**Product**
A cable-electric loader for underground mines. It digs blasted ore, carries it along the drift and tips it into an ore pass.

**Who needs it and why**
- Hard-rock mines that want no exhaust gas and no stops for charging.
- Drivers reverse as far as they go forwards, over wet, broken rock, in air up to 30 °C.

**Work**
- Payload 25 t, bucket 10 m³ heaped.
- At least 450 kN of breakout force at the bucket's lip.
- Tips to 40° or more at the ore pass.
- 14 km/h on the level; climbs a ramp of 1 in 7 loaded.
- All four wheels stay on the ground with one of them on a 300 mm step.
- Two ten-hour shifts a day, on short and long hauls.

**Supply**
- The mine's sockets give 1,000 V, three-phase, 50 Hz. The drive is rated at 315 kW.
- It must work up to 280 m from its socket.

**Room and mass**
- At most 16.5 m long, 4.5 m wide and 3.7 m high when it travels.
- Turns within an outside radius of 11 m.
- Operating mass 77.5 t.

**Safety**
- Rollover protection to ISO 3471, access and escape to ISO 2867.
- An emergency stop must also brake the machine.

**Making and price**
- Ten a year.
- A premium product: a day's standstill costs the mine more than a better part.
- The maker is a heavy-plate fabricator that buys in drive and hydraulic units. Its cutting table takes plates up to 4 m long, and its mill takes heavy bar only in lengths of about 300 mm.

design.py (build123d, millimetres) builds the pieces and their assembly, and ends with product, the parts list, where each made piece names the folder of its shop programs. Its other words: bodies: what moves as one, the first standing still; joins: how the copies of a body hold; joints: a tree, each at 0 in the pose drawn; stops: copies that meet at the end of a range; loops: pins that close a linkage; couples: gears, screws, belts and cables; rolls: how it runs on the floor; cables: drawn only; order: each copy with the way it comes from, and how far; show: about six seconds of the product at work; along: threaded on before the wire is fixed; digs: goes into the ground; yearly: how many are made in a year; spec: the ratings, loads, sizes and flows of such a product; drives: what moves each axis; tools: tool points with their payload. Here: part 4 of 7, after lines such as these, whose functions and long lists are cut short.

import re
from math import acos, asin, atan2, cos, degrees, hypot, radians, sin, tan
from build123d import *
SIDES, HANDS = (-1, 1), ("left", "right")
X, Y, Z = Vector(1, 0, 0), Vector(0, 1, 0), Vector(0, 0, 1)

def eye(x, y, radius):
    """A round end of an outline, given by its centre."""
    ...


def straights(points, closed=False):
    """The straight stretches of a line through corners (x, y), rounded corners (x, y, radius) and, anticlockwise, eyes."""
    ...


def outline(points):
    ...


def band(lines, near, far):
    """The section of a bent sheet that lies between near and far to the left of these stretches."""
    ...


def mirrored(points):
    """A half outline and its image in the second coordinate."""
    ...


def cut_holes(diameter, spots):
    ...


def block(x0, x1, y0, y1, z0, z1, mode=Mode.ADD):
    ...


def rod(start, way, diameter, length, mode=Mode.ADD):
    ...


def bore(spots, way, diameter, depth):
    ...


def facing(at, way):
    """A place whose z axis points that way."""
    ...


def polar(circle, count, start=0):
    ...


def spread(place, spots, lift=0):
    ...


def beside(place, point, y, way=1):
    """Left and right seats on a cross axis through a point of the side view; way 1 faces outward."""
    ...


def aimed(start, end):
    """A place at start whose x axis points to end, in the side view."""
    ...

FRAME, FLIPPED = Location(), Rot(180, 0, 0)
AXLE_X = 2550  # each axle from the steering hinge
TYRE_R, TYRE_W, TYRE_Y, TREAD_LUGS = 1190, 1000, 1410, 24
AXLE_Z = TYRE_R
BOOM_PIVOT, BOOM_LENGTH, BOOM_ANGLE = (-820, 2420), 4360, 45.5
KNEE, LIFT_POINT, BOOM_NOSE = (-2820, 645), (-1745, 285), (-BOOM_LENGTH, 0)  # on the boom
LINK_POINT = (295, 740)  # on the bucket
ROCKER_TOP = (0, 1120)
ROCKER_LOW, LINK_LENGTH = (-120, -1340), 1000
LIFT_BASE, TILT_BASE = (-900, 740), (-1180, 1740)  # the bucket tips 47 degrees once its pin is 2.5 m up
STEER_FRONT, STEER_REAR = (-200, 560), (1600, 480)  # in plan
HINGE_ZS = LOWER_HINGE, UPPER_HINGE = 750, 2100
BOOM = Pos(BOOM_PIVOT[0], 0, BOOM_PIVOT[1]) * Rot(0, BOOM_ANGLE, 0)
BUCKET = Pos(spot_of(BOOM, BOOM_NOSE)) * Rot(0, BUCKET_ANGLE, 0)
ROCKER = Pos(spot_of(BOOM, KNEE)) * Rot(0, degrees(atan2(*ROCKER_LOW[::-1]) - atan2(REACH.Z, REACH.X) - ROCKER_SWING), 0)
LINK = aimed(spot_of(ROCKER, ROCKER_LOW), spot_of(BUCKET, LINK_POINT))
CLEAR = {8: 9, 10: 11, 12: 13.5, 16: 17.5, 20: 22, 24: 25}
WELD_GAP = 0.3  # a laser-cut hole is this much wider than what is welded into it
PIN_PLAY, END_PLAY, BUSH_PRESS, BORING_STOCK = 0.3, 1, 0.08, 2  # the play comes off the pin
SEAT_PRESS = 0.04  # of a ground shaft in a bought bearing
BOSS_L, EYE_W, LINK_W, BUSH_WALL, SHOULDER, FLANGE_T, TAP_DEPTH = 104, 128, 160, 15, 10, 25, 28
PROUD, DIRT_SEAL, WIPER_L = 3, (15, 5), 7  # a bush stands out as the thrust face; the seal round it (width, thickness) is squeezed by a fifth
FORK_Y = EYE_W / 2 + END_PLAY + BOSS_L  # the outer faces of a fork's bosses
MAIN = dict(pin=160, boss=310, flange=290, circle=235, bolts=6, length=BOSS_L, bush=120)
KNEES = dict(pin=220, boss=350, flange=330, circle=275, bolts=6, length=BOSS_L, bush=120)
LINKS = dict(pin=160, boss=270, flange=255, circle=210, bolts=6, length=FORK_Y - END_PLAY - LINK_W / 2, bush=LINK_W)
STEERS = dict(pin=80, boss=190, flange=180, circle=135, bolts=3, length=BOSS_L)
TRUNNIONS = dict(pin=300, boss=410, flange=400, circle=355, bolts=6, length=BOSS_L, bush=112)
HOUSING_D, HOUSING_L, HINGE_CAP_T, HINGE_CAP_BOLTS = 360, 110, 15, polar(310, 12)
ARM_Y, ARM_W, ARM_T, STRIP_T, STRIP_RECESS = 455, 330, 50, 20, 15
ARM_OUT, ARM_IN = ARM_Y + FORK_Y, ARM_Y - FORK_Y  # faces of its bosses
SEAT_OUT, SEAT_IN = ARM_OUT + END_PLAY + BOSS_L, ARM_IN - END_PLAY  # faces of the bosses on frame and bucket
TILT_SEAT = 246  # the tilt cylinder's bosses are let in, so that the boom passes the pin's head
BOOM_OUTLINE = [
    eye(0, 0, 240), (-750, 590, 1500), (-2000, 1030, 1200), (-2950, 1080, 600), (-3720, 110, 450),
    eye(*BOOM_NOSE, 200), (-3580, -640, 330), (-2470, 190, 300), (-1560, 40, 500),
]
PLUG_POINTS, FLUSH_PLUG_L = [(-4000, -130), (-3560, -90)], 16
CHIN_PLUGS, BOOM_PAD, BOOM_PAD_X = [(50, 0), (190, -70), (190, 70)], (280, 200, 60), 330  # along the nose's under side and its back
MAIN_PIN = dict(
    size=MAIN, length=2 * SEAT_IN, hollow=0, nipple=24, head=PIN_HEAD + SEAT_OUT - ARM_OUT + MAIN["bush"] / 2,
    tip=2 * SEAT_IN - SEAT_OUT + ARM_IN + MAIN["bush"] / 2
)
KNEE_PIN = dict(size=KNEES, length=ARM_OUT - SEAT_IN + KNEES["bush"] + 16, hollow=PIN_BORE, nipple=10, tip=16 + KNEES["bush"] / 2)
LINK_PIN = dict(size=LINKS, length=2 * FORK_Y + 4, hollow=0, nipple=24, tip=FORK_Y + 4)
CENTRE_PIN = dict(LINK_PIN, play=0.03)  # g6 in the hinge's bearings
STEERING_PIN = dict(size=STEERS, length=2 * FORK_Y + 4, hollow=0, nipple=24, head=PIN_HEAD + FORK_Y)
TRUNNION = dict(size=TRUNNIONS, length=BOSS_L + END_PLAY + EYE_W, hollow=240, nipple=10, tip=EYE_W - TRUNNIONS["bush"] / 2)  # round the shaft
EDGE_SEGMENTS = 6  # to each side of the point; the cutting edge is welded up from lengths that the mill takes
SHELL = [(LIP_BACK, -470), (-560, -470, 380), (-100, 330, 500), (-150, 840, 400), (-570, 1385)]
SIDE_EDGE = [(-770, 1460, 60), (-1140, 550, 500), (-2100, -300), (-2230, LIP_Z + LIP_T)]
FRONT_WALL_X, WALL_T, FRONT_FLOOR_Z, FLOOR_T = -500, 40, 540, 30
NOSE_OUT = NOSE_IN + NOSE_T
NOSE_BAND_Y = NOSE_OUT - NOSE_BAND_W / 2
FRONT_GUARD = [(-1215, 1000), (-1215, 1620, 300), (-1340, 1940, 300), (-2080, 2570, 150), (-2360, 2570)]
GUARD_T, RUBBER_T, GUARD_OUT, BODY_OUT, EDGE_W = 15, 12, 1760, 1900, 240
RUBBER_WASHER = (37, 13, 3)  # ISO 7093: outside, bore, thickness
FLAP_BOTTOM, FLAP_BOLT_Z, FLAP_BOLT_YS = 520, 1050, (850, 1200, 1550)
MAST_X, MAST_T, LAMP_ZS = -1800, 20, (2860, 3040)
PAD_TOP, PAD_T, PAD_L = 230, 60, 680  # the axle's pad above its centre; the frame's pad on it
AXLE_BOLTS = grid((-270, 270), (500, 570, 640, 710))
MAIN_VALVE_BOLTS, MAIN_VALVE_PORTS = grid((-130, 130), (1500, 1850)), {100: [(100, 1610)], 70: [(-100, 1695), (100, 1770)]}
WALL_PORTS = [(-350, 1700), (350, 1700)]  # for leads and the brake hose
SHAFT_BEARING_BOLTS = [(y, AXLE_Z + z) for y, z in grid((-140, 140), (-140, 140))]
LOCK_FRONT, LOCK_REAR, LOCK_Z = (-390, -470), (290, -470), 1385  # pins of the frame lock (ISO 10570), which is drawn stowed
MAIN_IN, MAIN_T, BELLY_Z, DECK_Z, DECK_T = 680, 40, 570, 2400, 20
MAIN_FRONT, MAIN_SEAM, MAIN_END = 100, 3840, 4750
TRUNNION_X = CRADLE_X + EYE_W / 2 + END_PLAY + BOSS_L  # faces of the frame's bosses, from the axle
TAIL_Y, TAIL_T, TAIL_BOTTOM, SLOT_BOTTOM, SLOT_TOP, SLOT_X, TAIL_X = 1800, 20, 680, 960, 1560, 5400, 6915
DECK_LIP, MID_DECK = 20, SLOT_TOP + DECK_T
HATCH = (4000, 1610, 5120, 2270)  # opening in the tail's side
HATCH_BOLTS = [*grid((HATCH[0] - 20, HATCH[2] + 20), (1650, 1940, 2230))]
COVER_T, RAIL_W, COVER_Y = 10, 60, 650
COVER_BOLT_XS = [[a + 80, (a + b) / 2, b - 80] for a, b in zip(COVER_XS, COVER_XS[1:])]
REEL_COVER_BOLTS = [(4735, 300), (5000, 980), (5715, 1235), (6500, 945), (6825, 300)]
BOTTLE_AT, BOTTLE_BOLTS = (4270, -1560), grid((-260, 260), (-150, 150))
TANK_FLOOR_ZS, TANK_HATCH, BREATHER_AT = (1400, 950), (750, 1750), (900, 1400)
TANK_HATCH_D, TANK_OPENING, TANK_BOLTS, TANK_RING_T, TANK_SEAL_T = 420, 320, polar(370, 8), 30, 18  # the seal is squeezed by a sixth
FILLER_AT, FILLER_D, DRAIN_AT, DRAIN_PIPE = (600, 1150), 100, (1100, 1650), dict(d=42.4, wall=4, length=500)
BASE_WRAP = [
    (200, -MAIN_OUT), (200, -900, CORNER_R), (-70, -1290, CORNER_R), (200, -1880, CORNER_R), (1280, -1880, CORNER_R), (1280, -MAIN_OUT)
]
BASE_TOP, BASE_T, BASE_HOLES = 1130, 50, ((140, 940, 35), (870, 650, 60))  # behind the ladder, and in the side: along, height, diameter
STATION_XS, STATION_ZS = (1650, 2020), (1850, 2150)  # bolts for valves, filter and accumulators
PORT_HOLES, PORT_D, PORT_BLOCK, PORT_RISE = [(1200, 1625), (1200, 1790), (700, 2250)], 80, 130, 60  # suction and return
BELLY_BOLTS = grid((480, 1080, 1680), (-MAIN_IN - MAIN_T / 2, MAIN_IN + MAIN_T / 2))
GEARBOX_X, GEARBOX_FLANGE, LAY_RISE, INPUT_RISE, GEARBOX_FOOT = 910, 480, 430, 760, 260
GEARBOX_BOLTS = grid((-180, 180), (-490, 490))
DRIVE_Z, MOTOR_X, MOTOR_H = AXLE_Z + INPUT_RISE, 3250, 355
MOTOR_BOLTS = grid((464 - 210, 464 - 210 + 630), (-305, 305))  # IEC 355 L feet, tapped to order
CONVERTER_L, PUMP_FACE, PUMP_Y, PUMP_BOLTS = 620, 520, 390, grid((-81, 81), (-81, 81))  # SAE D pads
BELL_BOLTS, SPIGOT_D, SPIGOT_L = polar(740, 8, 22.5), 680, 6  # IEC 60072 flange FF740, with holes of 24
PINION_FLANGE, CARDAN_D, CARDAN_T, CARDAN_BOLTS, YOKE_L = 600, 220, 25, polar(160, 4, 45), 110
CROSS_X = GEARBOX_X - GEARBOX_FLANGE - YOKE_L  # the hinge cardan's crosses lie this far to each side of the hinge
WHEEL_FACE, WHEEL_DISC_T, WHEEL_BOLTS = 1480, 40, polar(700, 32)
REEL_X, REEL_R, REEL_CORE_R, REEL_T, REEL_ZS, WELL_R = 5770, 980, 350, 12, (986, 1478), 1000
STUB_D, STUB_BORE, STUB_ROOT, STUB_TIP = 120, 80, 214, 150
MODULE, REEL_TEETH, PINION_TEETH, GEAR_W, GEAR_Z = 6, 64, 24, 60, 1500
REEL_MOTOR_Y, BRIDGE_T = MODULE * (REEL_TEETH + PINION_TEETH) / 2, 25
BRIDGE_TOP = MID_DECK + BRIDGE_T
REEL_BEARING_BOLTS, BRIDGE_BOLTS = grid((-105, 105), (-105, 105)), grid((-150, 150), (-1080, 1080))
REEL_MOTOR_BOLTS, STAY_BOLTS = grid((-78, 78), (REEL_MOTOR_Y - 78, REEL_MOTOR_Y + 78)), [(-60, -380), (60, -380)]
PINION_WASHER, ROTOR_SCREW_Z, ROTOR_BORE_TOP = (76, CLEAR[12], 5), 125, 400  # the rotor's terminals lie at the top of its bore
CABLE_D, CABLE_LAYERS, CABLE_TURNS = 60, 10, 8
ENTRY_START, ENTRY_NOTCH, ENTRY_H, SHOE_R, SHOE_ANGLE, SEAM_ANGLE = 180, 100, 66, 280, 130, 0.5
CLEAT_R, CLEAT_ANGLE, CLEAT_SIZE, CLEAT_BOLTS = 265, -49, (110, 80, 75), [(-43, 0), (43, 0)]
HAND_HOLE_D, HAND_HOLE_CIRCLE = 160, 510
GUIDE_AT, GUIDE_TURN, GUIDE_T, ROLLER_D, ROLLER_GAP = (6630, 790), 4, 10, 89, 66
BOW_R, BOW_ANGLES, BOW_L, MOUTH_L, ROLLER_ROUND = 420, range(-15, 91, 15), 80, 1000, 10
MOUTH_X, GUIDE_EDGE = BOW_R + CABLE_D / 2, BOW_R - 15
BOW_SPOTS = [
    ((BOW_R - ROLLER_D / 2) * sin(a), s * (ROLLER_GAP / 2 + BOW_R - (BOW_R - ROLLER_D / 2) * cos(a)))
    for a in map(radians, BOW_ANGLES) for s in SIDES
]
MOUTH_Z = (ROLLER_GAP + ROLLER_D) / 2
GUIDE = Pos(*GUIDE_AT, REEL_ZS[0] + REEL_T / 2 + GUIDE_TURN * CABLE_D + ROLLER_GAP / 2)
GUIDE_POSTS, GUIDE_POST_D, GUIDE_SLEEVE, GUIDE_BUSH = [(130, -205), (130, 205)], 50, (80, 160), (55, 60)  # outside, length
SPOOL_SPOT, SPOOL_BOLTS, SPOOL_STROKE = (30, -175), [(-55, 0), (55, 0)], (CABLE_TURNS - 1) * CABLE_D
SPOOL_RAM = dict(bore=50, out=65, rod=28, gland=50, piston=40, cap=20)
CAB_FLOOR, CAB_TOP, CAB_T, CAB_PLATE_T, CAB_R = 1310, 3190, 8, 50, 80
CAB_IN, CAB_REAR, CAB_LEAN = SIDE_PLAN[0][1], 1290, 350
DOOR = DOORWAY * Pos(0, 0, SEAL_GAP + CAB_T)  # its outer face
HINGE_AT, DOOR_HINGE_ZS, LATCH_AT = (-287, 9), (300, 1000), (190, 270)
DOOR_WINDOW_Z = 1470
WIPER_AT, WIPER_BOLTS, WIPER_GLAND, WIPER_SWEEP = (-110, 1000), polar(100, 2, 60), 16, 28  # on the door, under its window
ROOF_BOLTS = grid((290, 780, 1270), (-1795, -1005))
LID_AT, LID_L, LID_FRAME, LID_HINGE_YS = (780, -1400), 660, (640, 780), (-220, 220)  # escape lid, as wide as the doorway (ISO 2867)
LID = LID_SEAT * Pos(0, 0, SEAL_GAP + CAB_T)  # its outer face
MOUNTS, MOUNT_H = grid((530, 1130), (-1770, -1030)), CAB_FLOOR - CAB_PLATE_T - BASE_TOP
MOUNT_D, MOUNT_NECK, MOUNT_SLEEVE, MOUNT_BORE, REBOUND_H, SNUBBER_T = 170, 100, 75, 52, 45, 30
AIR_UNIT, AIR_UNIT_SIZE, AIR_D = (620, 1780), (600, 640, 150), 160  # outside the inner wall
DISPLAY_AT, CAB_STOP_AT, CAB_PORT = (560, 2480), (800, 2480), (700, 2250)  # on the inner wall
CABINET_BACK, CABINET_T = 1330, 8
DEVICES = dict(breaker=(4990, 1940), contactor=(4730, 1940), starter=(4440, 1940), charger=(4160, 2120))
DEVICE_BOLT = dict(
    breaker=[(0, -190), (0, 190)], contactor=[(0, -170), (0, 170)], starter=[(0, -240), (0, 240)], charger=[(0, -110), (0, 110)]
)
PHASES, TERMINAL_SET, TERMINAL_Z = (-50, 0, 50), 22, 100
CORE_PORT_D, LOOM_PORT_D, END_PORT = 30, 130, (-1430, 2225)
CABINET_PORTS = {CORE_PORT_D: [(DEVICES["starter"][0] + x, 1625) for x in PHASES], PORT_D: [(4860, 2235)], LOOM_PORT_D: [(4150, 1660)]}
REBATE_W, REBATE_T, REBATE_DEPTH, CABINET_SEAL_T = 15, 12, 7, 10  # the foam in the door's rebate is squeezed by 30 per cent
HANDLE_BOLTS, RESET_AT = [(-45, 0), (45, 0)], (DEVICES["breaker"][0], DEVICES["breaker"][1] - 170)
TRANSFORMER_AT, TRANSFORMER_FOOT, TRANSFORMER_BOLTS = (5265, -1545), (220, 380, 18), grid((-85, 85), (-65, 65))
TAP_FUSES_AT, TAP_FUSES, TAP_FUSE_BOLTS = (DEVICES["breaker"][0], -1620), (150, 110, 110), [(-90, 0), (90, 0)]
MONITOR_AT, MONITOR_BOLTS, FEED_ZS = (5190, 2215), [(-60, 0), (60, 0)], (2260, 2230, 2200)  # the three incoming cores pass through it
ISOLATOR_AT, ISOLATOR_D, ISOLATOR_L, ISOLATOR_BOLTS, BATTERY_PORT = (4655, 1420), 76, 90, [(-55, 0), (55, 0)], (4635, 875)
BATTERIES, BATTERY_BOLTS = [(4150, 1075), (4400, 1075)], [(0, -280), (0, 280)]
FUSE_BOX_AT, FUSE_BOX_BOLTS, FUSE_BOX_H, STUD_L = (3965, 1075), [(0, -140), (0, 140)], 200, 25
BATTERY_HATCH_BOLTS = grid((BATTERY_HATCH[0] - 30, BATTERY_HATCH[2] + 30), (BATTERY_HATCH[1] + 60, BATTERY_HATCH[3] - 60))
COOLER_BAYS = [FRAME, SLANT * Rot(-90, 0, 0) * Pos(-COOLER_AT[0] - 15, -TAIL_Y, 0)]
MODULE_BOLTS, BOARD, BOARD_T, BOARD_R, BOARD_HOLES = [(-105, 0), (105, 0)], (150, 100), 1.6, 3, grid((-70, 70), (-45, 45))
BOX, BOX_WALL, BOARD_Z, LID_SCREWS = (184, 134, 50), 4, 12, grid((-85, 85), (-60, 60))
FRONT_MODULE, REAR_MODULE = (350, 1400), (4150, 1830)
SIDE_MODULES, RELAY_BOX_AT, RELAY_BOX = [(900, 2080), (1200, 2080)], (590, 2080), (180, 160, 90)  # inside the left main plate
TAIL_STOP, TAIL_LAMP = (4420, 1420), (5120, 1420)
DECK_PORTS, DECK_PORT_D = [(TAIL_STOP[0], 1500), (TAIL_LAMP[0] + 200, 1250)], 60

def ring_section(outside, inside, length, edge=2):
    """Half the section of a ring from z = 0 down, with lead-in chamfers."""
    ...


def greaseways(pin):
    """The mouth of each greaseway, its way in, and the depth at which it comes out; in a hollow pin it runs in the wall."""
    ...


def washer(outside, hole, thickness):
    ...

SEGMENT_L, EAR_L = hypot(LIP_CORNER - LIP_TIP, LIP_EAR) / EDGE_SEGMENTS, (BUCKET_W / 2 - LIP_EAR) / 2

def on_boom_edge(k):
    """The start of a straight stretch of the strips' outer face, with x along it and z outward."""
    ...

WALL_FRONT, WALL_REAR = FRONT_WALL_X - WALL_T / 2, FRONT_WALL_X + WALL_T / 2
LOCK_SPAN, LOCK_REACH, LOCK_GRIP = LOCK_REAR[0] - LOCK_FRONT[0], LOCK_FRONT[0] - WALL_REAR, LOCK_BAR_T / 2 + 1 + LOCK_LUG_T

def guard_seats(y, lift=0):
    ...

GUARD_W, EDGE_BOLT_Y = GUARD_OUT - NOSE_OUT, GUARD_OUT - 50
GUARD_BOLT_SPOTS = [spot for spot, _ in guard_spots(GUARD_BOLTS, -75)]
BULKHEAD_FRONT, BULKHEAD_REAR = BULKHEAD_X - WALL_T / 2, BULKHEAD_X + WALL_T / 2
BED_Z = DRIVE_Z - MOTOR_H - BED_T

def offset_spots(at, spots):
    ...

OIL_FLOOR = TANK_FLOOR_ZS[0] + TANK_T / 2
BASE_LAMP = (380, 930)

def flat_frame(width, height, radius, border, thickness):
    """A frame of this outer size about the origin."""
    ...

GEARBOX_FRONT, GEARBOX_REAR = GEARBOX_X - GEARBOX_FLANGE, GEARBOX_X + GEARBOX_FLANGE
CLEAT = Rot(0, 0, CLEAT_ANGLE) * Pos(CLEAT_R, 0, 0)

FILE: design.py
def make_reel_flange():
    """The upper one is turned a quarter, which brings a hand hole over the cleat."""
    with BuildPart() as flange:
        with BuildSketch():
            Circle(REEL_R)
            cut_holes(MAIN["boss"] + WELD_GAP, [(0, 0)])
            cut_holes(240, polar(1360, 8))
            cut_holes(HAND_HOLE_D, polar(HAND_HOLE_CIRCLE, 4, CLEAT_ANGLE)[1:3])
            cut_holes(CLEAR[12], [seat.position for seat in spread(CLEAT, CLEAT_BOLTS)])
        extrude(amount=REEL_T / 2, both=True)
    return flange.part


REEL_WIDTH = REEL_ZS[1] - REEL_ZS[0] - REEL_T


def sector(outer, inner, height, start, angle, mode=Mode.ADD):
    """A part of a ring that stands on z = 0."""
    section = Plane.XZ * outline([(inner, 0), (outer, 0), (outer, height), (inner, height)])
    revolve(Rot(0, 0, start) * section, Axis.Z, angle, mode=mode)


def make_reel_core():
    with BuildPart() as core:
        sector(REEL_CORE_R, REEL_CORE_R - REEL_T, REEL_WIDTH, ENTRY_START + SEAM_ANGLE, 360 - SEAM_ANGLE)
        sector(REEL_R, SHOE_R, ENTRY_H, ENTRY_START, ENTRY_NOTCH, Mode.SUBTRACT)
    return core.part


def make_entry_shoe():
    with BuildPart() as shoe:
        sector(SHOE_R, SHOE_R - REEL_T, ENTRY_H, 0, SHOE_ANGLE)
    return shoe.part


def make_cable_cleat():
    """The cable comes in along y, and its cores leave the far end through a sealed boot."""
    width, length, height = CLEAT_SIZE
    with BuildPart() as cleat:
        with BuildSketch(Plane.XZ):
            add(outline([(-width / 2, 0), (width / 2, 0), (width / 2, height, 35), (-width / 2, height, 35)]))
        extrude(amount=length / 2, both=True)
        bore([(0, -length / 2, CABLE_D / 2)], Y, CABLE_D + 2, length - 20)
        bore([(x, y, 0) for x, y in CLEAT_BOLTS], Z, 12, 25)
    return cleat.part


def make_reel_stub():
    """Hollow, for the cable's way to the slip rings; its shoulder is z = 0."""
    root, tip, ri = (MAIN["pin"] - PIN_PLAY) / 2, (STUB_D + SEAT_PRESS) / 2, STUB_BORE / 2
    with BuildPart() as stub:
        with BuildSketch(Plane.XZ):
            add(outline([
                (ri, -STUB_ROOT), (root - 2, -STUB_ROOT), (root, 2 - STUB_ROOT), (root, 0), (tip, 0), (tip, STUB_TIP - 2),
                (tip - 2, STUB_TIP), (ri, STUB_TIP)
            ]))
        revolve(axis=Axis.Z)
    return stub.part


BACKLASH = 0.5


def gear_face(teeth):
    """Involute teeth of 20 degrees, with one on the x axis."""
    pitch = MODULE * teeth / 2
    base, tip, root = pitch * cos(radians(20)), pitch + MODULE, pitch - 1.25 * MODULE

    def half_angle(r):
        roll = acos(min(base / r, 1))
        return radians(90) / teeth - BACKLASH / (2 * pitch) + tan(radians(20)) - radians(20) - tan(roll) + roll

    start = max(base, root)
    radii = [start + (tip - start) * f for f in (0, 0.1, 0.25, 0.5, 0.75, 1)]
    edges = []
    for k in range(teeth):
        middle, following = radians(360) * k / teeth, radians(360) * (k + 1) / teeth

        def at(r, a):
            return Vector(r * cos(a), r * sin(a))

        rising, falling = ([at(r, middle + s * half_angle(r)) for r in radii] for s in (-1, 1))
        edges += [Edge.make_spline(rising), Edge.make_three_point_arc(rising[-1], at(tip, middle), falling[-1]), Edge.make_spline(falling)]
        foot = half_angle(start) + (root < base) * MODULE / (3 * root)
        edges.append(Edge.make_three_point_arc(at(root, middle + foot), at(root, (middle + following) / 2), at(root, following - foot)))
        if root < base:  # the fillet that the hob leaves
            for s, tooth in ((1, middle), (-1, following)):
                waist = at((3 * root + base) / 4, tooth + s * (0.59 * half_angle(base) + 0.41 * foot))
                edges.append(Edge.make_three_point_arc(at(base, tooth + s * half_angle(base)), waist, at(root, tooth + s * foot)))
    return Face(Wire(edges))


def make_reel_gear():
    with BuildPart() as gear:
        with BuildSketch():
            add(gear_face(REEL_TEETH))
            cut_holes(MAIN["pin"], [(0, 0)])
            cut_holes(CLEAR[16], polar(MAIN["circle"], MAIN["bolts"]))
        extrude(amount=GEAR_W)
    return gear.part


REEL_SHAFT_D, REEL_KEY = 60, (18, 34.4)  # key to DIN 6885: width, and the keyway's depth from the axis


def make_reel_pinion():
    with BuildPart() as pinion:
        with BuildSketch():
            add(gear_face(PINION_TEETH))
            cut_holes(REEL_SHAFT_D, [(0, 0)])
            Rectangle(REEL_KEY[1], REEL_KEY[0], align=(Align.MIN, Align.CENTER), mode=Mode.SUBTRACT)
        extrude(amount=GEAR_W)
    return pinion.part


def make_pinion_washer():
    return washer(*PINION_WASHER)


def make_reel_motor():
    with BuildPart() as motor:
        with BuildSketch():
            RectangleRounded(200, 200, 20)
            cut_holes(CLEAR[16], [(x, y - REEL_MOTOR_Y) for x, y in REEL_MOTOR_BOLTS])
        extrude(amount=25)
        rod((0, 0, 25), Z, 170, 225)
        rod((0, 0, 0), -Z, 100, 12)
        block(-55, 55, 0, 190, 110, 240)  # its valves
        bore([(0, 0, -12)], Z, REEL_SHAFT_D + 0.1, 150)
        bore([(0, 0, 40)], Z, 90, 80)
    return motor.part


def make_reel_motor_shaft():
    drop = BRIDGE_TOP - GEAR_Z
    with BuildPart() as shaft:
        rod((0, 0, 1 - drop), Z, REEL_SHAFT_D - 0.04, drop + 129)  # short of the pinion's face, so that the washer clamps it
        rod((0, 0, 40.2), Z, 89, 79.6)
        rod((0, 0, GEAR_W - drop), Z, PINION_WASHER[0], 20)
        block(0, REEL_KEY[1] - 0.3, -REEL_KEY[0] / 2, REEL_KEY[0] / 2, 4 - drop, GEAR_W - 4 - drop)
        bore([(0, 0, 1 - drop)], Z, 12, 28)
    return shaft.part


def make_reel_bearing():
    with BuildPart() as housing:
        with BuildSketch():
            RectangleRounded(260, 260, 25)
            cut_holes(CLEAR[16], REEL_BEARING_BOLTS)
        extrude(amount=25)
        rod((0, 0, 0), Z, 230, 80)
        revolve(
            Plane.XZ * outline([(0, 0), (81, 0), (81, 20), (90.1, 20), (90.1, 60), (81, 60), (81, 80), (0, 80)]), Axis.Z, mode=Mode.SUBTRACT
        )
    return housing.part


def make_reel_bearing_ring():
    with BuildPart() as ring:
        revolve(Plane.XZ * outline([
            (STUB_D / 2, 0), (78, 0), (78, 20.1), (90, 20.1), (90, 59.9), (78, 59.9), (78, 90), (STUB_D / 2, 90)
        ]), Axis.Z)
    return ring.part


def make_reel_bridge():
    with BuildPart() as bridge:
        with BuildSketch():
            RectangleRounded(420, 2280, 40)
            cut_holes(MAIN["pin"] + 10, [(0, 0)])
            cut_holes(101, [(0, REEL_MOTOR_Y)])
            cut_holes(16, REEL_BEARING_BOLTS + REEL_MOTOR_BOLTS + STAY_BOLTS)
            cut_holes(CLEAR[16], BRIDGE_BOLTS)
        extrude(amount=BRIDGE_T / 2, both=True)
    return bridge.part


def make_slip_ring_case():
    """With its brushes and the stay that keeps it from turning; z = 0 is the bridge."""
    with BuildPart() as case:
        revolve(Plane.XZ * outline([
            (80.1, 270), (230, 270), (230, 720, 30), (0, 720), (0, 710), (220, 710), (220, 300), (80.1, 300)
        ]), Axis.Z)
        block(-40, 40, -340, -225, 280, 320)
        block(-30, 30, -340, -310, 0, 320)
        block(-90, 90, -410, -310, 0, 25)
        for z in range(340, 680, 70):
            block(-25, 25, 140.5, 222, z + 5, z + 35)
        bore([(x, y, 0) for x, y in STAY_BOLTS], Z, CLEAR[16], 25)
    return case.part


def make_slip_ring_rotor():
    seat = STUB_D / 2 + 0.05
    rings = [p for z in range(340, 680, 70) for p in ((110, z), (140, z), (140, z + 40), (110, z + 40))]
    with BuildPart() as rotor:
        revolve(Plane.XZ * outline([
            (seat, 95), (95, 95), (95, 269.5), (80, 269.5), (80, 300.5), (110, 300.5), *rings, (110, 690), (0, 690),
            (0, ROTOR_BORE_TOP), (STUB_BORE / 2, ROTOR_BORE_TOP), (STUB_BORE / 2, STUB_TIP), (seat, STUB_TIP),
        ]), Axis.Z)
        bore([(0, 0, ROTOR_SCREW_Z)], X, 12, 95)  # for its set screw
    return rotor.part


COIL_R = REEL_CORE_R + CABLE_LAYERS * CABLE_D


def make_cable_coil():
    """330 m of trailing cable, wound on the drum; the turns of its outer layer are drawn as ridges."""
    inner, crest = REEL_CORE_R + 0.2, [(0, 24), (0.1, 8), (0.3, 0), (0.7, 0), (0.9, 8)]
    ridges = [(COIL_R - drop, (k + f) * CABLE_D) for k in range(CABLE_TURNS) for f, drop in crest]
    with BuildPart() as coil:
        revolve(Plane.XZ * outline([(inner, 0), *ridges, (COIL_R - 24, REEL_WIDTH), (inner, REEL_WIDTH)]), Axis.Z)
        sector(inner + CABLE_D + 1, SHOE_R, CABLE_D + 1, ENTRY_START, ENTRY_NOTCH, Mode.SUBTRACT)  # where the first turn leaves it
    return coil.part


def make_coil_probe():
    """Its pad lies on the inside of the core."""
    inside = REEL_CORE_R - REEL_T
    with BuildPart() as probe:
        block(inside - 10, inside, -15, 15, -20, 20)
        Cylinder(inside, 40, mode=Mode.INTERSECT)
        rod((inside - 40, 0, 0), X, 14, 32)
    return probe.part


def roller_axle(length, thread):
    with BuildPart() as axle:
        revolve(Plane.XZ * outline([
            (0, 0), (22, 0), (22, 3), (15, 3), (15, length - 3), (22, length - 3), (22, length), (0, length)
        ]), Axis.Z)
        bore([(0, 0, 0), (0, 0, length - 28)], Z, thread, 28)
    return axle.part


def roller(length):
    with BuildPart() as shell:
        revolve(Plane.XZ * outline([
            (15.05, 3.5), (ROLLER_D / 2, 3.5, ROLLER_ROUND), (ROLLER_D / 2, length - 3.5, ROLLER_ROUND), (15.05, length - 3.5)
        ]), Axis.Z)
    return shell.part


def make_guide_plate():
    with BuildPart() as plate:
        with BuildSketch():
            add(outline(mirrored([(-130, -115, 30), (BOW_R / 2, -MOUTH_L / 2, 40), (GUIDE_EDGE, -MOUTH_L / 2)])))
            cut_holes(CLEAR[12], [*BOW_SPOTS, SPOOL_SPOT])
            cut_holes(GUIDE_SLEEVE[0] + WELD_GAP, GUIDE_POSTS)
        extrude(amount=GUIDE_T / 2, both=True)
    return plate.part


def make_guide_cheek():
    """Holds one end of a level roller on the edge of a guide plate."""
    foot, heel = BOW_L / 2, GUIDE_EDGE - 90
    with BuildPart() as cheek:
        with BuildSketch(Plane.XZ):
            add(outline([(heel, foot), (GUIDE_EDGE, foot), eye(MOUTH_X, MOUTH_Z, 26), (heel, foot + 2 * GUIDE_T)]))
            cut_holes(CLEAR[16], [(MOUTH_X, MOUTH_Z)])
        extrude(amount=GUIDE_T / 2, both=True)
    return cheek.part

def make_guide_sleeve():
    with BuildPart() as sleeve:
        revolve(ring_section(GUIDE_SLEEVE[0], GUIDE_BUSH[0], GUIDE_SLEEVE[1], 1), Axis.Z)
    return sleeve.part


def make_guide_bush():
    with BuildPart() as sleeve:
        revolve(ring_section(GUIDE_BUSH[0] + BUSH_PRESS, GUIDE_POST_D + 0.15, GUIDE_BUSH[1], 0.8), Axis.Z)
    return sleeve.part


def make_guide_post():
    height = SLOT_TOP - SLOT_BOTTOM
    with BuildPart() as post:
        Cylinder(GUIDE_POST_D / 2, height, align=(Align.CENTER, Align.CENTER, Align.MIN))
        chamfer(post.edges().filter_by(GeomType.CIRCLE), 1.5)
        bore([(0, 0, 0), (0, 0, height - 35)], Z, 16, 35)
    return post.part


def make_spool_barrel():
    """Stands on its flange at z = 0, with the rod pointing down."""
    ram = SPOOL_RAM
    top = ram["gland"] + SPOOL_STROKE + ram["piston"]
    with BuildPart() as barrel:
        with BuildSketch():
            RectangleRounded(150, 80, 15)
            cut_holes(CLEAR[16], SPOOL_BOLTS)
        extrude(amount=15)
        rod((0, 0, 0), Z, ram["out"], top + ram["cap"])
        block(-30, 30, -100, 0, 150, 320)  # its valve
        bore([(0, 0, 0)], Z, ram["rod"] + 0.2, ram["gland"])
        bore([(0, 0, ram["gland"])], Z, ram["bore"], top - ram["gland"])
    return barrel.part


def make_spool_rod():
    """Its tip, at z = 0, is bolted to the carriage."""
    ram = SPOOL_RAM
    length = MID_DECK + ram["gland"] + GUIDE_TURN * CABLE_D - GUIDE.position.Z - BOW_L / 2 - GUIDE_T
    with BuildPart() as piston:
        rod((0, 0, 0), Z, ram["rod"], length)
        rod((0, 0, length), Z, ram["bore"] - 0.2, ram["piston"])
        bore([(0, 0, 0)], Z, 12, 28)
    return piston.part


# ---------------------------------------------------------------- electrics

CABINET_XS, CABINET_TOP = (HATCH[0] - 10, SLOT_X - 10), HATCH[3] + 30


def make_cabinet_shell():
    """Back and roof of the switch cabinet, which stands on the mid deck."""
    path = [(-CABINET_BACK, MID_DECK), (-CABINET_BACK, CABINET_TOP, 2 * CABINET_T), (TAIL_T - TAIL_Y, CABINET_TOP)]
    bolts = [spot for name, at in DEVICES.items() for spot in offset_spots(at, DEVICE_BOLT[name])]
    bolts += offset_spots(REAR_MODULE, MODULE_BOLTS) + offset_spots(MONITOR_AT, MONITOR_BOLTS)
    with BuildPart() as shell:
        extrude(Plane.YZ.offset(CABINET_XS[0]) * band(straights(path), -CABINET_T, 0), amount=CABINET_XS[1] - CABINET_XS[0], dir=X)
        bore([(x, -CABINET_BACK, z) for x, z in bolts], Y, 8, CABINET_T)
        for d, spots in CABINET_PORTS.items():
            bore([(x, -CABINET_BACK, z) for x, z in spots], Y, d, CABINET_T)
    return shell.part


def make_cabinet_end():
    with BuildPart() as end:
        with BuildSketch(Plane.YZ):
            add(outline([
                (TAIL_T - TAIL_Y, MID_DECK), (CABINET_T - CABINET_BACK, MID_DECK),
                (CABINET_T - CABINET_BACK, CABINET_TOP + CABINET_T, 3 * CABINET_T), (TAIL_T - TAIL_Y, CABINET_TOP + CABINET_T)
            ]))
            cut_holes(LOOM_PORT_D, [END_PORT])
        extrude(amount=CABINET_T / 2, both=True)
    return end.part


def make_cabinet_rebate():
    return flat_frame(HATCH[2] - HATCH[0] - WELD_GAP, HATCH[3] - HATCH[1] - WELD_GAP, 20, REBATE_W, REBATE_T)


def make_cabinet_seal():
    return flat_frame(HATCH[2] - HATCH[0] - 2, HATCH[3] - HATCH[1] - 2, 19, REBATE_W - 2, CABINET_SEAL_T)


def panel_device(name, width, depth):
    """Switchgear on a foot plate at z = 0, with three terminals at each end."""
    reach = DEVICE_BOLT[name][1][1]
    with BuildPart() as device:
        with BuildSketch():
            RectangleRounded(width, 2 * reach + 30, 8)
            cut_holes(CLEAR[8], DEVICE_BOLT[name])
        extrude(amount=8)
        block(-width / 2, width / 2, 45 - reach, reach - 45, 8, depth)
        block(-width / 3, width / 3, -reach / 3, reach / 3, depth, depth + 12)
        for x in PHASES:
            block(x - 14, x + 14, TERMINAL_SET - reach, reach - TERMINAL_SET, TERMINAL_Z - 5, TERMINAL_Z + 5)
        if name == "breaker":
            rod((0, 0, depth), Z, 14, TAIL_Y + CAB_T + 25 - CABINET_BACK - depth)
    return device.part


def make_switch_handle():
    """Bolted to the door; the breaker's shaft slides into it, and it frees the door only when it is off."""
    with BuildPart() as handle:
        rod((0, 0, 0), Z, 130, 24)
        with BuildSketch(Plane.XY.offset(24)):
            SlotOverall(150, 36, rotation=30)
        extrude(amount=28)
        bore([(0, 0, 0)], Z, 18, 35)  # its coupling floats
        bore([(x, y, 0) for x, y in HANDLE_BOLTS], Z, 8, 21)
    return handle.part


def make_transformer():
    with BuildPart() as transformer:
        with BuildSketch():
            RectangleRounded(*TRANSFORMER_FOOT[:2], 15)
            cut_holes(12, TRANSFORMER_BOLTS)
        extrude(amount=TRANSFORMER_FOOT[2])
        for z in (15, 370):
            block(-55, 55, -180, 180, z, z + 80)
        for y in (-125, 0, 125):
            rod((0, y, 95), Z, 120, 275)
        block(-100, -55, -150, 150, 380, 450)  # shrouded terminals, and the fuses of the 230 V side
    return transformer.part


def make_tap_fuses():
    length, width, height = TAP_FUSES
    with BuildPart() as holder:
        with BuildSketch():
            RectangleRounded(length + 60, width, 8)
            cut_holes(CLEAR[8], TAP_FUSE_BOLTS)
        extrude(amount=8)
        block(-length / 2, length / 2, -width / 2, width / 2, 8, height)
        for x in PHASES:
            block(x - 15, x + 15, -width / 2 - 12, -width / 2, 20, height - 10)  # the fuse carriers tilt out toward the door
    return holder.part


def make_cable_monitor():
    """On a foot plate at z = 0, with y up; each incoming core passes through one of its current transformers."""
    with BuildPart() as monitor:
        with BuildSketch():
            RectangleRounded(150, 140, 8)
            cut_holes(CLEAR[8], MONITOR_BOLTS)
        extrude(amount=8)
        block(-40, 40, -35, 70, 8, TERMINAL_Z + 25)
        block(-40, 40, -70, -35, 8, 70)
        bore([(-40, z - MONITOR_AT[1], TERMINAL_Z) for z in FEED_ZS], X, 24, 80)
    return monitor.part


def make_battery_isolator():
    """Its flange lies on z = 0; the lever takes a padlock."""
    with BuildPart() as isolator:
        with BuildSketch():
            Circle(ISOLATOR_D / 2 + 32)
            cut_holes(CLEAR[8], ISOLATOR_BOLTS)
        extrude(amount=8)
        rod((0, 0, 0), -Z, ISOLATOR_D, ISOLATOR_L)
        for x in (-20, 20):
            rod((x, 0, -ISOLATOR_L), -Z, 12, STUD_L)
        rod((0, 0, 8), Z, 60, 12)
        with BuildSketch(Plane.XY.offset(20)):
            SlotOverall(110, 22, rotation=90)
        extrude(amount=25)
        bore([(-11, 35, 32)], X, 10, 22)
    return isolator.part


def make_battery():
    with BuildPart() as battery:
        block(-110, 110, -250, 250, 0, 220)
        block(-40, 40, -305, 305, 0, 15)
        for y in (-200, 200):
            rod((0, y, 220), Z, 20, 20)
        bore([(x, y, 0) for x, y in BATTERY_BOLTS], Z, CLEAR[16], 15)
    return battery.part


def make_fuse_box():
    with BuildPart() as box:
        block(-55, 55, -110, 110, 0, FUSE_BOX_H)
        block(-30, 30, -165, 165, 0, 15)
        bore([(x, y, 0) for x, y in FUSE_BOX_BOLTS], Z, CLEAR[16], 15)
    return box.part


def make_relay_box():
    with BuildPart() as box:
        with BuildSketch():
            RectangleRounded(*RELAY_BOX[:2], 10)
        extrude(amount=RELAY_BOX[2])
        block(-117, 117, -20, 20, 0, 8)
        bore([(x, y, 0) for x, y in MODULE_BOLTS], Z, CLEAR[8], 8)
    return box.part


def make_work_lamp():
    """Shines along z; it is held by one M12 bolt at its back or, hanging, at its top."""
    with BuildPart() as lamp:
        with BuildSketch():
            RectangleRounded(125, 125, 22)
        extrude(amount=80)
        with BuildSketch(Plane.XY.offset(80)):
            RectangleRounded(105, 105, 14)
        extrude(amount=-6, mode=Mode.SUBTRACT)
        with Locations((0, 0, 74)), GridLocations(32, 32, 3, 3):
            Cone(13, 7, 5, align=(Align.CENTER, Align.CENTER, Align.MIN))
        bore([(0, 0, 0)], Z, 12, 26)
        bore([(0, 62.5, 40)], -Y, 12, 26)
    return lamp.part


def make_marker_lamp():
    with BuildPart() as lamp:
        with BuildSketch(Plane.XZ):
            add(outline([(0, -10), (6, -10), (6, 0), (50, 0), (50, 70, 25), (0, 70)]))
        revolve(axis=Axis.Z)
    return lamp.part


def make_stop_button():
    with BuildPart() as button:
        with BuildSketch(Plane.XZ):
            add(outline([(0, -8), (6, -8), (6, 0), (36, 0), (36, 45), (14, 45), (14, 58), (30, 58), (30, 75, 12), (0, 75)]))
        revolve(axis=Axis.Z)
    return button.part


def make_reset_button():
    with BuildPart() as button:
        with BuildSketch(Plane.XZ):
            add(outline([(0, -8), (6, -8), (6, 0), (25, 0), (25, 18, 4), (15, 18), (15, 24, 3), (0, 24)]))
        revolve(axis=Axis.Z)
    return button.part


def make_rear_camera():
    """On a stalk; it looks along z."""
    with BuildPart() as camera:
        with BuildSketch(Plane.XZ):
            add(outline([
                (0, -8), (6, -8), (6, 0), (30, 0), (30, 10), (16, 10), (16, 110), (60, 110, 35), (60, 230, 10), (35, 230), (35, 220), (0, 220)
            ]))
        revolve(axis=Axis.Z)
    return camera.part


def make_grommet(hole, length):
    """Lines a cable hole, its rim on z = 0; the membrane that closes round the cables is left out."""
    r = (hole + BUSH_PRESS) / 2
    with BuildPart() as grommet:
        with BuildSketch(Plane.XZ):
            add(outline([(r - 3, -length), (r, -length), (r, 0), (r + 8, 0), (r + 8, 4), (r - 3, 4)]))
        revolve(axis=Axis.Z)
    return grommet.part


def make_earth_stud():
    with BuildPart() as stud:
        rod((0, 0, 0), Z, 30, 6)
        rod((0, 0, 0), Z, 10, STUD_L)
        with BuildSketch(Plane.XY.offset(10)):
            RegularPolygon(8, 6, major_radius=False)
        extrude(amount=8)
    return stud.part


def make_module_box():
    length, width, height = BOX
    with BuildPart() as box:
        with BuildSketch():
            RectangleRounded(length, width, 8)
        extrude(amount=height)
        block(-117, 117, -20, 20, 0, 8)
        with BuildSketch(Plane.XY.offset(BOX_WALL)):
            RectangleRounded(length - 2 * BOX_WALL, width - 2 * BOX_WALL, 4)
            cut_holes(14, LID_SCREWS)
        extrude(amount=height, mode=Mode.SUBTRACT)
        for x, y in BOARD_HOLES:
            rod((x, y, BOX_WALL), Z, 7, BOARD_Z - BOX_WALL)
        bore([(x, y, BOARD_Z) for x, y in BOARD_HOLES], -Z, 3, 9)
        bore([(x, y, height) for x, y in LID_SCREWS], -Z, 4, 14)
        bore([(x, y, 0) for x, y in MODULE_BOLTS], Z, CLEAR[8], 8)
        for s in SIDES:
            bore([(x, s * width / 2, 30) for x in (-35, 35)], Y * -s, 28, BOX_WALL)
    return box.part


def make_module_lid():
    with BuildPart() as lid:
        with BuildSketch():
            RectangleRounded(*BOX[:2], 8)
            cut_holes(4.5, LID_SCREWS)
        extrude(amount=BOX_WALL)
    return lid.part


def make_valve_board():
    with BuildPart() as board:
        with BuildSketch():
            RectangleRounded(*BOARD, BOARD_R)
            cut_holes(3.2, BOARD_HOLES)
        extrude(amount=BOARD_T)
    return board.part


# ---------------------------------------------------------------- where things sit


def upright(x, y, z, way=1):
    return facing((x, y, z), Z * way)


def pair(y, place=FRAME):
    return [place * Pos(0, s * y, 0) for s in SIDES]


def halves(x, z):
    """The left and right copy of a flat plate that is drawn on the right."""
    return [Pos(x, 0, z) * FLIPPED, Pos(x, 0, z)]


def flange_bolts(seats, size):
    return [place for seat in seats for place in spread(seat, polar(size["circle"], size["bolts"]), FLANGE_T)]


def sunk(seats, depth=PROUD):
    return [seat * Pos(0, 0, -depth) for seat in seats]


def fork(seat):
    """The far boss of a fork, from its near one."""
    return seat * Pos(0, 0, -2 * FORK_Y) * FLIPPED


def both_ends(seats, length, plate):
    """Bolts for axles that lie between two plates."""
    return [end for seat in seats for end in (seat * Pos(0, 0, -plate) * FLIPPED, seat * Pos(0, 0, length + plate))]


REEL = Pos(REEL_X, 0, 0)
DRUM = REEL * Pos(0, 0, REEL_ZS[0] + REEL_T / 2)  # on the lower flange
LONG_SEATS = [*beside(FRAME, BOOM_PIVOT, SEAT_OUT), *beside(FRAME, LIFT_BASE, SEAT_OUT), *beside(BUCKET, (0, 0), SEAT_OUT)]
TILT_SEATS = beside(FRAME, TILT_BASE, TILT_SEAT)
MAIN_SEATS = LONG_SEATS + TILT_SEATS[:1]
MAIN_EYES = [
    *beside(FRAME, BOOM_PIVOT, SEAT_IN), *beside(FRAME, LIFT_BASE, SEAT_IN), *beside(BUCKET, (0, 0), SEAT_IN), TILT_SEATS[1],
    REEL * upright(0, 0, REEL_ZS[0] - 16, -1),
]
KNEE_SEATS = beside(BOOM, KNEE, ARM_OUT)
FLUSH_PLUGS = beside(BOOM, PLUG_POINTS[0], ARM_Y - ARM_W / 2, -1)
ARM_BUSHES = [seat for point in ((0, 0), BOOM_NOSE) for y, way in ((ARM_OUT, 1), (ARM_IN, -1)) for seat in beside(BOOM, point, y, way)]
ROCKER_HUBS = beside(ROCKER, (0, 0), SEAT_IN)
LIFT_SEATS, CENTRE_SEATS = beside(BOOM, LIFT_POINT, ARM_OUT), [upright(0, 0, z + s * FORK_Y, s) for s, z in zip(SIDES, HINGE_ZS)]
ROCKER_SEATS = beside(ROCKER, ROCKER_TOP, FORK_Y)[:1]
LINK_SEATS = [beside(ROCKER, ROCKER_LOW, FORK_Y)[0], beside(BUCKET, LINK_POINT, FORK_Y)[0]]
FORKS, LINK_FORKS = LIFT_SEATS + CENTRE_SEATS + ROCKER_SEATS + LINK_SEATS, LIFT_SEATS + ROCKER_SEATS + LINK_SEATS
LINK_ENDS = [seat for x in (0, LINK_LENGTH) for seat in beside(LINK, (x, 0), LINK_W / 2)]
LINK_BUSHES = LINK_ENDS[::2]
STEER_SEATS = [upright(x, s * y, LOWER_HINGE + FORK_Y) for x, y in (STEER_FRONT, STEER_REAR) for s in SIDES]
TRUNNION_SEATS = [  # both greaseways lie on top, off the loaded side
    facing((AXLE_X + s * TRUNNION_X, 0, AXLE_Z), X * s) * Rot(0, 0, 90 - 90 * s) for s in SIDES
]
CRADLE_BUSHES = [seat * Pos(0, 0, -BOSS_L - END_PLAY) for seat in TRUNNION_SEATS]
PIN_SEATS = [
    (MAIN_PIN, LONG_SEATS), (KNEE_PIN, KNEE_SEATS), (LINK_PIN, LIFT_SEATS), (CENTRE_PIN, CENTRE_SEATS), (LINK_PIN, LINK_SEATS),
    (TRUNNION, TRUNNION_SEATS), (STEERING_PIN, STEER_SEATS),
]
NIPPLES = {
    thread: [
        seat * facing(mouth, -way) for pin, seats in PIN_SEATS if pin["nipple"] == thread for seat in seats for mouth, way, _ in greaseways(pin)
    ]
    for thread in (10, 24)
}
LOCK_STOW = (LOCK_REAR[0], LOCK_REAR[1] + LOCK_SPAN)
LOCK_FORKS = [Pos(*LOCK_FRONT, LOCK_Z), *(Pos(*at, LOCK_Z) * Rot(0, 0, 180) for at in (LOCK_REAR, LOCK_STOW))]
LOCK_PINS = [upright(*at, LOCK_Z + LOCK_GRIP, -1) for at in (LOCK_REAR, LOCK_STOW)]
REEL_HUB = REEL * upright(0, 0, GEAR_Z)
REEL_BEARINGS = [REEL * upright(0, 0, SLOT_BOTTOM - DECK_T, -1), REEL * upright(0, 0, BRIDGE_TOP)]
REEL_MOTOR = REEL * Pos(0, REEL_MOTOR_Y, BRIDGE_TOP)
PINION_END = REEL * upright(0, REEL_MOTOR_Y, GEAR_Z, -1)
MESH = Rot(0, 0, 180 / PINION_TEETH)  # a gap of the pinion faces a tooth of the gear
BOW_ROLLERS, MOUTH_ROLLERS = spread(GUIDE, BOW_SPOTS, -BOW_L / 2), [GUIDE * facing((MOUTH_X, -MOUTH_L / 2, s * MOUTH_Z), Y) for s in SIDES]
SLEEVES = spread(GUIDE, GUIDE_POSTS, GUIDE_SLEEVE[1] - BOW_L / 2 - GUIDE_T - 5)
GUIDE_BUSHES = [*SLEEVES, *(top * FLIPPED for top in sunk(SLEEVES, GUIDE_SLEEVE[1]))]
SPOOL_TIP = GUIDE * Pos(*SPOOL_SPOT, BOW_L / 2 + GUIDE_T)
HINGES = [upright(0, 0, z, -1) for z in HINGE_ZS]

AXLES = [Pos(-AXLE_X, 0, AXLE_Z), Pos(AXLE_X, 0, AXLE_Z) * Rot(0, 0, 180)]
AXLE_ENDS = [Pos(x, 0, AXLE_Z) * Rot(0, 0, turn) for x in (-AXLE_X, AXLE_X) for turn in (180, 0)]  # front left, front right, rear left, rear right
WHEELS = [end * Pos(0, TYRE_Y, 0) for end in AXLE_ENDS]
GEARBOX, MOTOR = Pos(GEARBOX_X, 0, AXLE_Z), Pos(MOTOR_X, 0, DRIVE_Z)
CARDANS = [Pos(GEARBOX_REAR, 0, DRIVE_Z), Pos(GEARBOX_REAR, 0, AXLE_Z), Pos(PINION_FLANGE - AXLE_X, 0, AXLE_Z)]
CROSSES = [Pos(CROSS_X, 0, AXLE_Z), Pos(-CROSS_X, 0, AXLE_Z) * Rot(0, 0, 180)]
CARDAN_FACES = [  # each flange joint, and the way to its bolts' heads
    (MOTOR_X - CONVERTER_L, DRIVE_Z, 1), (GEARBOX_REAR, DRIVE_Z, -1), (AXLE_X - PINION_FLANGE, AXLE_Z, 1), (GEARBOX_REAR, AXLE_Z, -1),
    (GEARBOX_FRONT, AXLE_Z, -1), (-GEARBOX_FRONT, AXLE_Z, 1), (PINION_FLANGE - AXLE_X, AXLE_Z, -1),
]
PUMPS = [MOTOR * facing((-PUMP_FACE, s * PUMP_Y, 0), -X) for s in SIDES]
STATIONS = [Pos(x, s * MAIN_IN, 0) * Rot(0, 0, 90 - 90 * s) for x in STATION_XS for s in SIDES]
SHAFT_BEARING = facing((WALL_FRONT, 0, AXLE_Z), -X)
SEGMENTS = [(k * SEGMENT_L, 0) for k in range(EDGE_SEGMENTS)]
SHELL_TOP = aimed(*(Vector(x, 0, z) for x, z, *_ in SHELL[:-3:-1]))
SIDE_SLOPE = aimed(*(Vector(p.X, 0, p.Y) for p in straights(SIDE_EDGE)[1][::-1])) * Pos(1010, 0, 0)
BOOM_BACK = aimed(*(Vector(p.X, 0, p.Y) for p in straights(BOOM_OUTLINE, closed=True)[1][::-1]))
RECESSES = [Pos(x, s * (TAIL_Y - TAIL_T), z) * Rot(0, 0, 90 - 90 * s) for x, z in (TAIL_STOP, TAIL_LAMP) for s in SIDES]
EDGE_SEATS = [seat for s in SIDES for seat in guard_seats(s * EDGE_BOLT_Y, RUBBER_T)]
FLAP_SEATS = [facing((FRONT_GUARD[0][0] + RUBBER_T, s * y, FLAP_BOLT_Z), X) for s in SIDES for y in FLAP_BOLT_YS]
TANK_PORTS, DRAIN = [facing((x, MAIN_IN, z), -Y) for x, z in PORT_HOLES], Pos(*DRAIN_AT, OIL_FLOOR - DRAIN_PIPE["length"])
TANK_COVER = facing((TANK_HATCH[0], BODY_OUT, TANK_HATCH[1]), Y)
DOOR_HINGES = [DOOR * Pos(HINGE_AT[0], z, HINGE_AT[1]) for z in DOOR_HINGE_ZS]
LID_HINGES = [LID * Pos(HINGE_AT[0], y, HINGE_AT[1]) for y in LID_HINGE_YS]
LATCHES = [DOOR * Pos(*LATCH_AT, 0), LID * Pos(LATCH_AT[0], 0, 0)]
DOOR_WINDOW, WIPER = DOOR * Pos(0, DOOR_WINDOW_Z, 0), DOOR * Pos(*WIPER_AT, 0)
SNUBBERS = [upright(x, y, BASE_TOP - BASE_T - REBOUND_H, -1) for x, y in MOUNTS]
AIR_SEAT = Pos(AIR_UNIT[0], -CAB_IN, AIR_UNIT[1]) * Rot(0, 0, 180) * Rot(90, 0, 0)
ROOF_TOP = CAB_TOP + DECK_T
BRACKETS = [Pos(-60, -1260, ROOF_TOP) * Rot(0, 0, 165), Pos(CAB_REAR + CAB_LEAN - 90, 75 - BODY_OUT, ROOF_TOP)]
MAST_LAMPS = [facing((MAST_X - MAST_T / 2, s * NOSE_BAND_Y, z), -X) for s in SIDES for z in LAMP_ZS]
ROOF_LAMPS = [bracket * Pos(150, 0, -62.5) * Plane.YZ.location for bracket in BRACKETS]
BASE_LAMP_SEAT = facing((BASE_LAMP[0], BASE_WRAP[3][1], BASE_LAMP[1]), -Y)
PANEL = {name: facing((x, -CABINET_BACK, z), -Y) for name, (x, z) in DEVICES.items()}
MODULES = [  # front, cabinet, gearbox and steering
    facing((WALL_REAR, *FRONT_MODULE), X), facing((REAR_MODULE[0], -CABINET_BACK, REAR_MODULE[1]), -Y),
    *(facing((x, -MAIN_IN, z), Y) for x, z in SIDE_MODULES),
]
RELAY_SEAT = facing((RELAY_BOX_AT[0], -MAIN_IN, RELAY_BOX_AT[1]), Y)
DISPLAY = facing((DISPLAY_AT[0], -CAB_IN - CAB_T, DISPLAY_AT[1]), -Y)
SWITCH = facing((DEVICES["breaker"][0], -TAIL_Y - CAB_T, DEVICES["breaker"][1]), -Y)
MONITOR, ISOLATOR = facing((MONITOR_AT[0], -CABINET_BACK, MONITOR_AT[1]), -Y), facing((ISOLATOR_AT[0], TAIL_Y, ISOLATOR_AT[1]), Y)
TRANSFORMER, TAP_FUSE_SEAT = Pos(*TRANSFORMER_AT, MID_DECK), Pos(*TAP_FUSES_AT, MID_DECK)
REBATE = facing(((HATCH[0] + HATCH[2]) / 2, REBATE_DEPTH + REBATE_T - TAIL_Y, (HATCH[1] + HATCH[3]) / 2), -Y)
BACK_PORTS = {d: [facing((x, CABINET_T - CABINET_BACK, z), Y) for x, z in spots] for d, spots in CABINET_PORTS.items()}
GROMMETS = {  # hole, wall, and seats
    "Deck grommet": (DECK_PORT_D, DECK_T, [*(Pos(x, s * y, MID_DECK) for x, y in DECK_PORTS for s in SIDES), Pos(*BATTERY_PORT, MID_DECK)]),
    "Core grommet": (CORE_PORT_D, CABINET_T, BACK_PORTS[CORE_PORT_D]),
    "Loom grommet": (
        LOOM_PORT_D, CABINET_T, BACK_PORTS[LOOM_PORT_D] + [facing((x + s * CABINET_T, *END_PORT), X * s) for s, x in zip(SIDES, CABINET_XS)]
    ),
    "Sheet grommet": (PORT_D, CAB_T, BACK_PORTS[PORT_D] + [facing((CAB_PORT[0], -CAB_IN - CAB_T, CAB_PORT[1]), -Y)]),
    "Frame grommet": (
        PORT_D, WALL_T, [facing((CAB_PORT[0], -MAIN_IN, CAB_PORT[1]), Y), *(facing((WALL_REAR, *spot), X) for spot in WALL_PORTS)]
    ),
}
EARTH_STUDS = [  # on the cabinet's back, outside and inside, its door, the reel's bulkhead, the cabin and its base, and both sides of the hinge
    facing((5080, CABINET_T - CABINET_BACK, 2100), Y), facing((4310, -CABINET_BACK, 1965), -Y), facing((4290, -TAIL_Y, 1800), Y),
    facing((MAIN_END, 1550, ISOLATOR_AT[1]), -X), upright(950, -990, CAB_FLOOR - CAB_PLATE_T, -1), upright(750, -800, BASE_TOP),
    facing((BULKHEAD_FRONT, 0, 1470), -X), facing((WALL_REAR, 0, 1470), X),
]

BOLTS = {  # thread, length and seats
    "Boom plug": (
        24, 25,
        [seat for point in PLUG_POINTS for seat in beside(BOOM, point, ARM_Y + ARM_W / 2)]
        + [seat for arm in pair(ARM_Y, BOOM) for seat in spread(arm * on_boom_edge(6), CHIN_PLUGS)]
    ),
    "Pin bolt": (
        16, 45,
        flange_bolts(MAIN_SEATS, MAIN) + flange_bolts(KNEE_SEATS, KNEES) + flange_bolts(FORKS, LINKS)
        + flange_bolts(TRUNNION_SEATS, TRUNNIONS)
    ),
    "Steering pin bolt": (16, 45, flange_bolts(STEER_SEATS, STEERS)),
    "Hinge cap bolt": (16, 40, [place for seat in HINGES for place in spread(seat, HINGE_CAP_BOLTS, HOUSING_L / 2 + HINGE_CAP_T)]),
    "Guard bolt": (20, 50, [seat for spot in GUARD_BOLT_SPOTS for seat in beside(FRAME, spot, NOSE_OUT + DECK_T)]),
    "Edge bolt": (12, 30, [seat * Pos(0, 0, RUBBER_WASHER[2]) for seat in EDGE_SEATS]),
    "Flap bolt": (12, 30, [seat * Pos(0, 0, RUBBER_WASHER[2]) for seat in FLAP_SEATS]),
    "Tank bolt": (12, 40, spread(TANK_COVER, TANK_BOLTS, COVER_T)),
    "Cover bolt": (
        12, 25,
        [Pos(x, s * COVER_Y, DECK_Z + COVER_T) for xs in COVER_BOLT_XS for x in xs for s in SIDES]
        + [Pos(x, s * y, DECK_Z + DECK_T + COVER_T) for s in SIDES for x, y in REEL_COVER_BOLTS]
        + spread(Pos(0, 0, DECK_Z + DECK_T), BATTERY_HATCH_BOLTS, COVER_T)
    ),
    "Hatch bolt": (
        12, 25,
        [bay * facing((x, s * (TAIL_Y + CAB_T), z), Y * s) for bay, s in zip([FRAME, *COOLER_BAYS], (-1, 1, 1)) for x, z in HATCH_BOLTS]
    ),
    "Belly bolt": (16, 40, [upright(x, y, BELLY_Z - DECK_T, -1) for x, y in BELLY_BOLTS]),
    "Extinguisher bolt": (12, 25, spread(Pos(*BOTTLE_AT, DECK_Z + DECK_T), BOTTLE_BOLTS, 10)),
    "Axle bolt": (24, 90, [end * upright(x, y, PAD_TOP - 50, -1) for end in AXLE_ENDS for x, y in AXLE_BOLTS]),
    "Wheel bolt": (24, 80, [end * facing((x, WHEEL_FACE + WHEEL_DISC_T, z), Y) for end in AXLE_ENDS for x, z in WHEEL_BOLTS]),
    "Motor bolt": (24, 70, [upright(MOTOR_X + x, y, BED_Z, -1) for x, y in MOTOR_BOLTS]),
    "Bell bolt": (20, 60, [MOTOR * facing((30, y, z), X) for y, z in BELL_BOLTS]),
    "Pump bolt": (20, 50, [place for pump in PUMPS for place in spread(pump, PUMP_BOLTS, 25)]),
    "Gearbox bolt": (24, 80, spread(GEARBOX, GEARBOX_BOLTS, GEARBOX_FOOT + 40)),
    "Shaft bearing bolt": (16, 55, [facing((WALL_FRONT - 25, y, z), -X) for y, z in SHAFT_BEARING_BOLTS]),
    "Cardan bolt": (16, 45, [place for x, z, way in CARDAN_FACES for place in spread(facing((x, 0, z), X * way), CARDAN_BOLTS, CARDAN_T)]),
    "Valve bolt": (
        16, 65,
        [facing((WALL_REAR, y, z), X) for y, z in MAIN_VALVE_BOLTS]
        + [station * facing((0, MAIN_T, z), Y) for station in STATIONS for z in STATION_ZS]
    ),
    "Gear bolt": (16, 80, spread(REEL_HUB, polar(MAIN["circle"], MAIN["bolts"]), GEAR_W)),
    "Reel bolt": (
        16, 45,
        [place for seat in REEL_BEARINGS for place in spread(seat, REEL_BEARING_BOLTS, 25)]
        + spread(REEL_BEARINGS[1], REEL_MOTOR_BOLTS + STAY_BOLTS, 25) + spread(REEL_BEARINGS[1], BRIDGE_BOLTS)
    ),
    "Cleat bolt": (12, 30, spread(DRUM * CLEAT * FLIPPED, CLEAT_BOLTS, REEL_T)),
    "Pinion bolt": (12, 25, [PINION_END * Pos(0, 0, PINION_WASHER[2])]),

    "Rotor screw": (12, 40, [REEL_BEARINGS[1] * facing(((STUB_D + SEAT_PRESS) / 2 + 40, 0, ROTOR_SCREW_Z), X)]),
    "Post bolt": (16, 45, both_ends(spread(Pos(*GUIDE_AT, SLOT_BOTTOM), GUIDE_POSTS), SLOT_TOP - SLOT_BOTTOM, DECK_T)),
    "Bow bolt": (12, 30, both_ends(BOW_ROLLERS, BOW_L, GUIDE_T)),
    "Roller bolt": (16, 35, both_ends(MOUTH_ROLLERS, MOUTH_L, GUIDE_T)),
    "Spool bolt": (12, 30, [SPOOL_TIP * Pos(0, 0, -GUIDE_T) * FLIPPED]),
    "Roof bolt": (12, 35, spread(Pos(0, 0, ROOF_TOP), ROOF_BOLTS, DECK_T)),
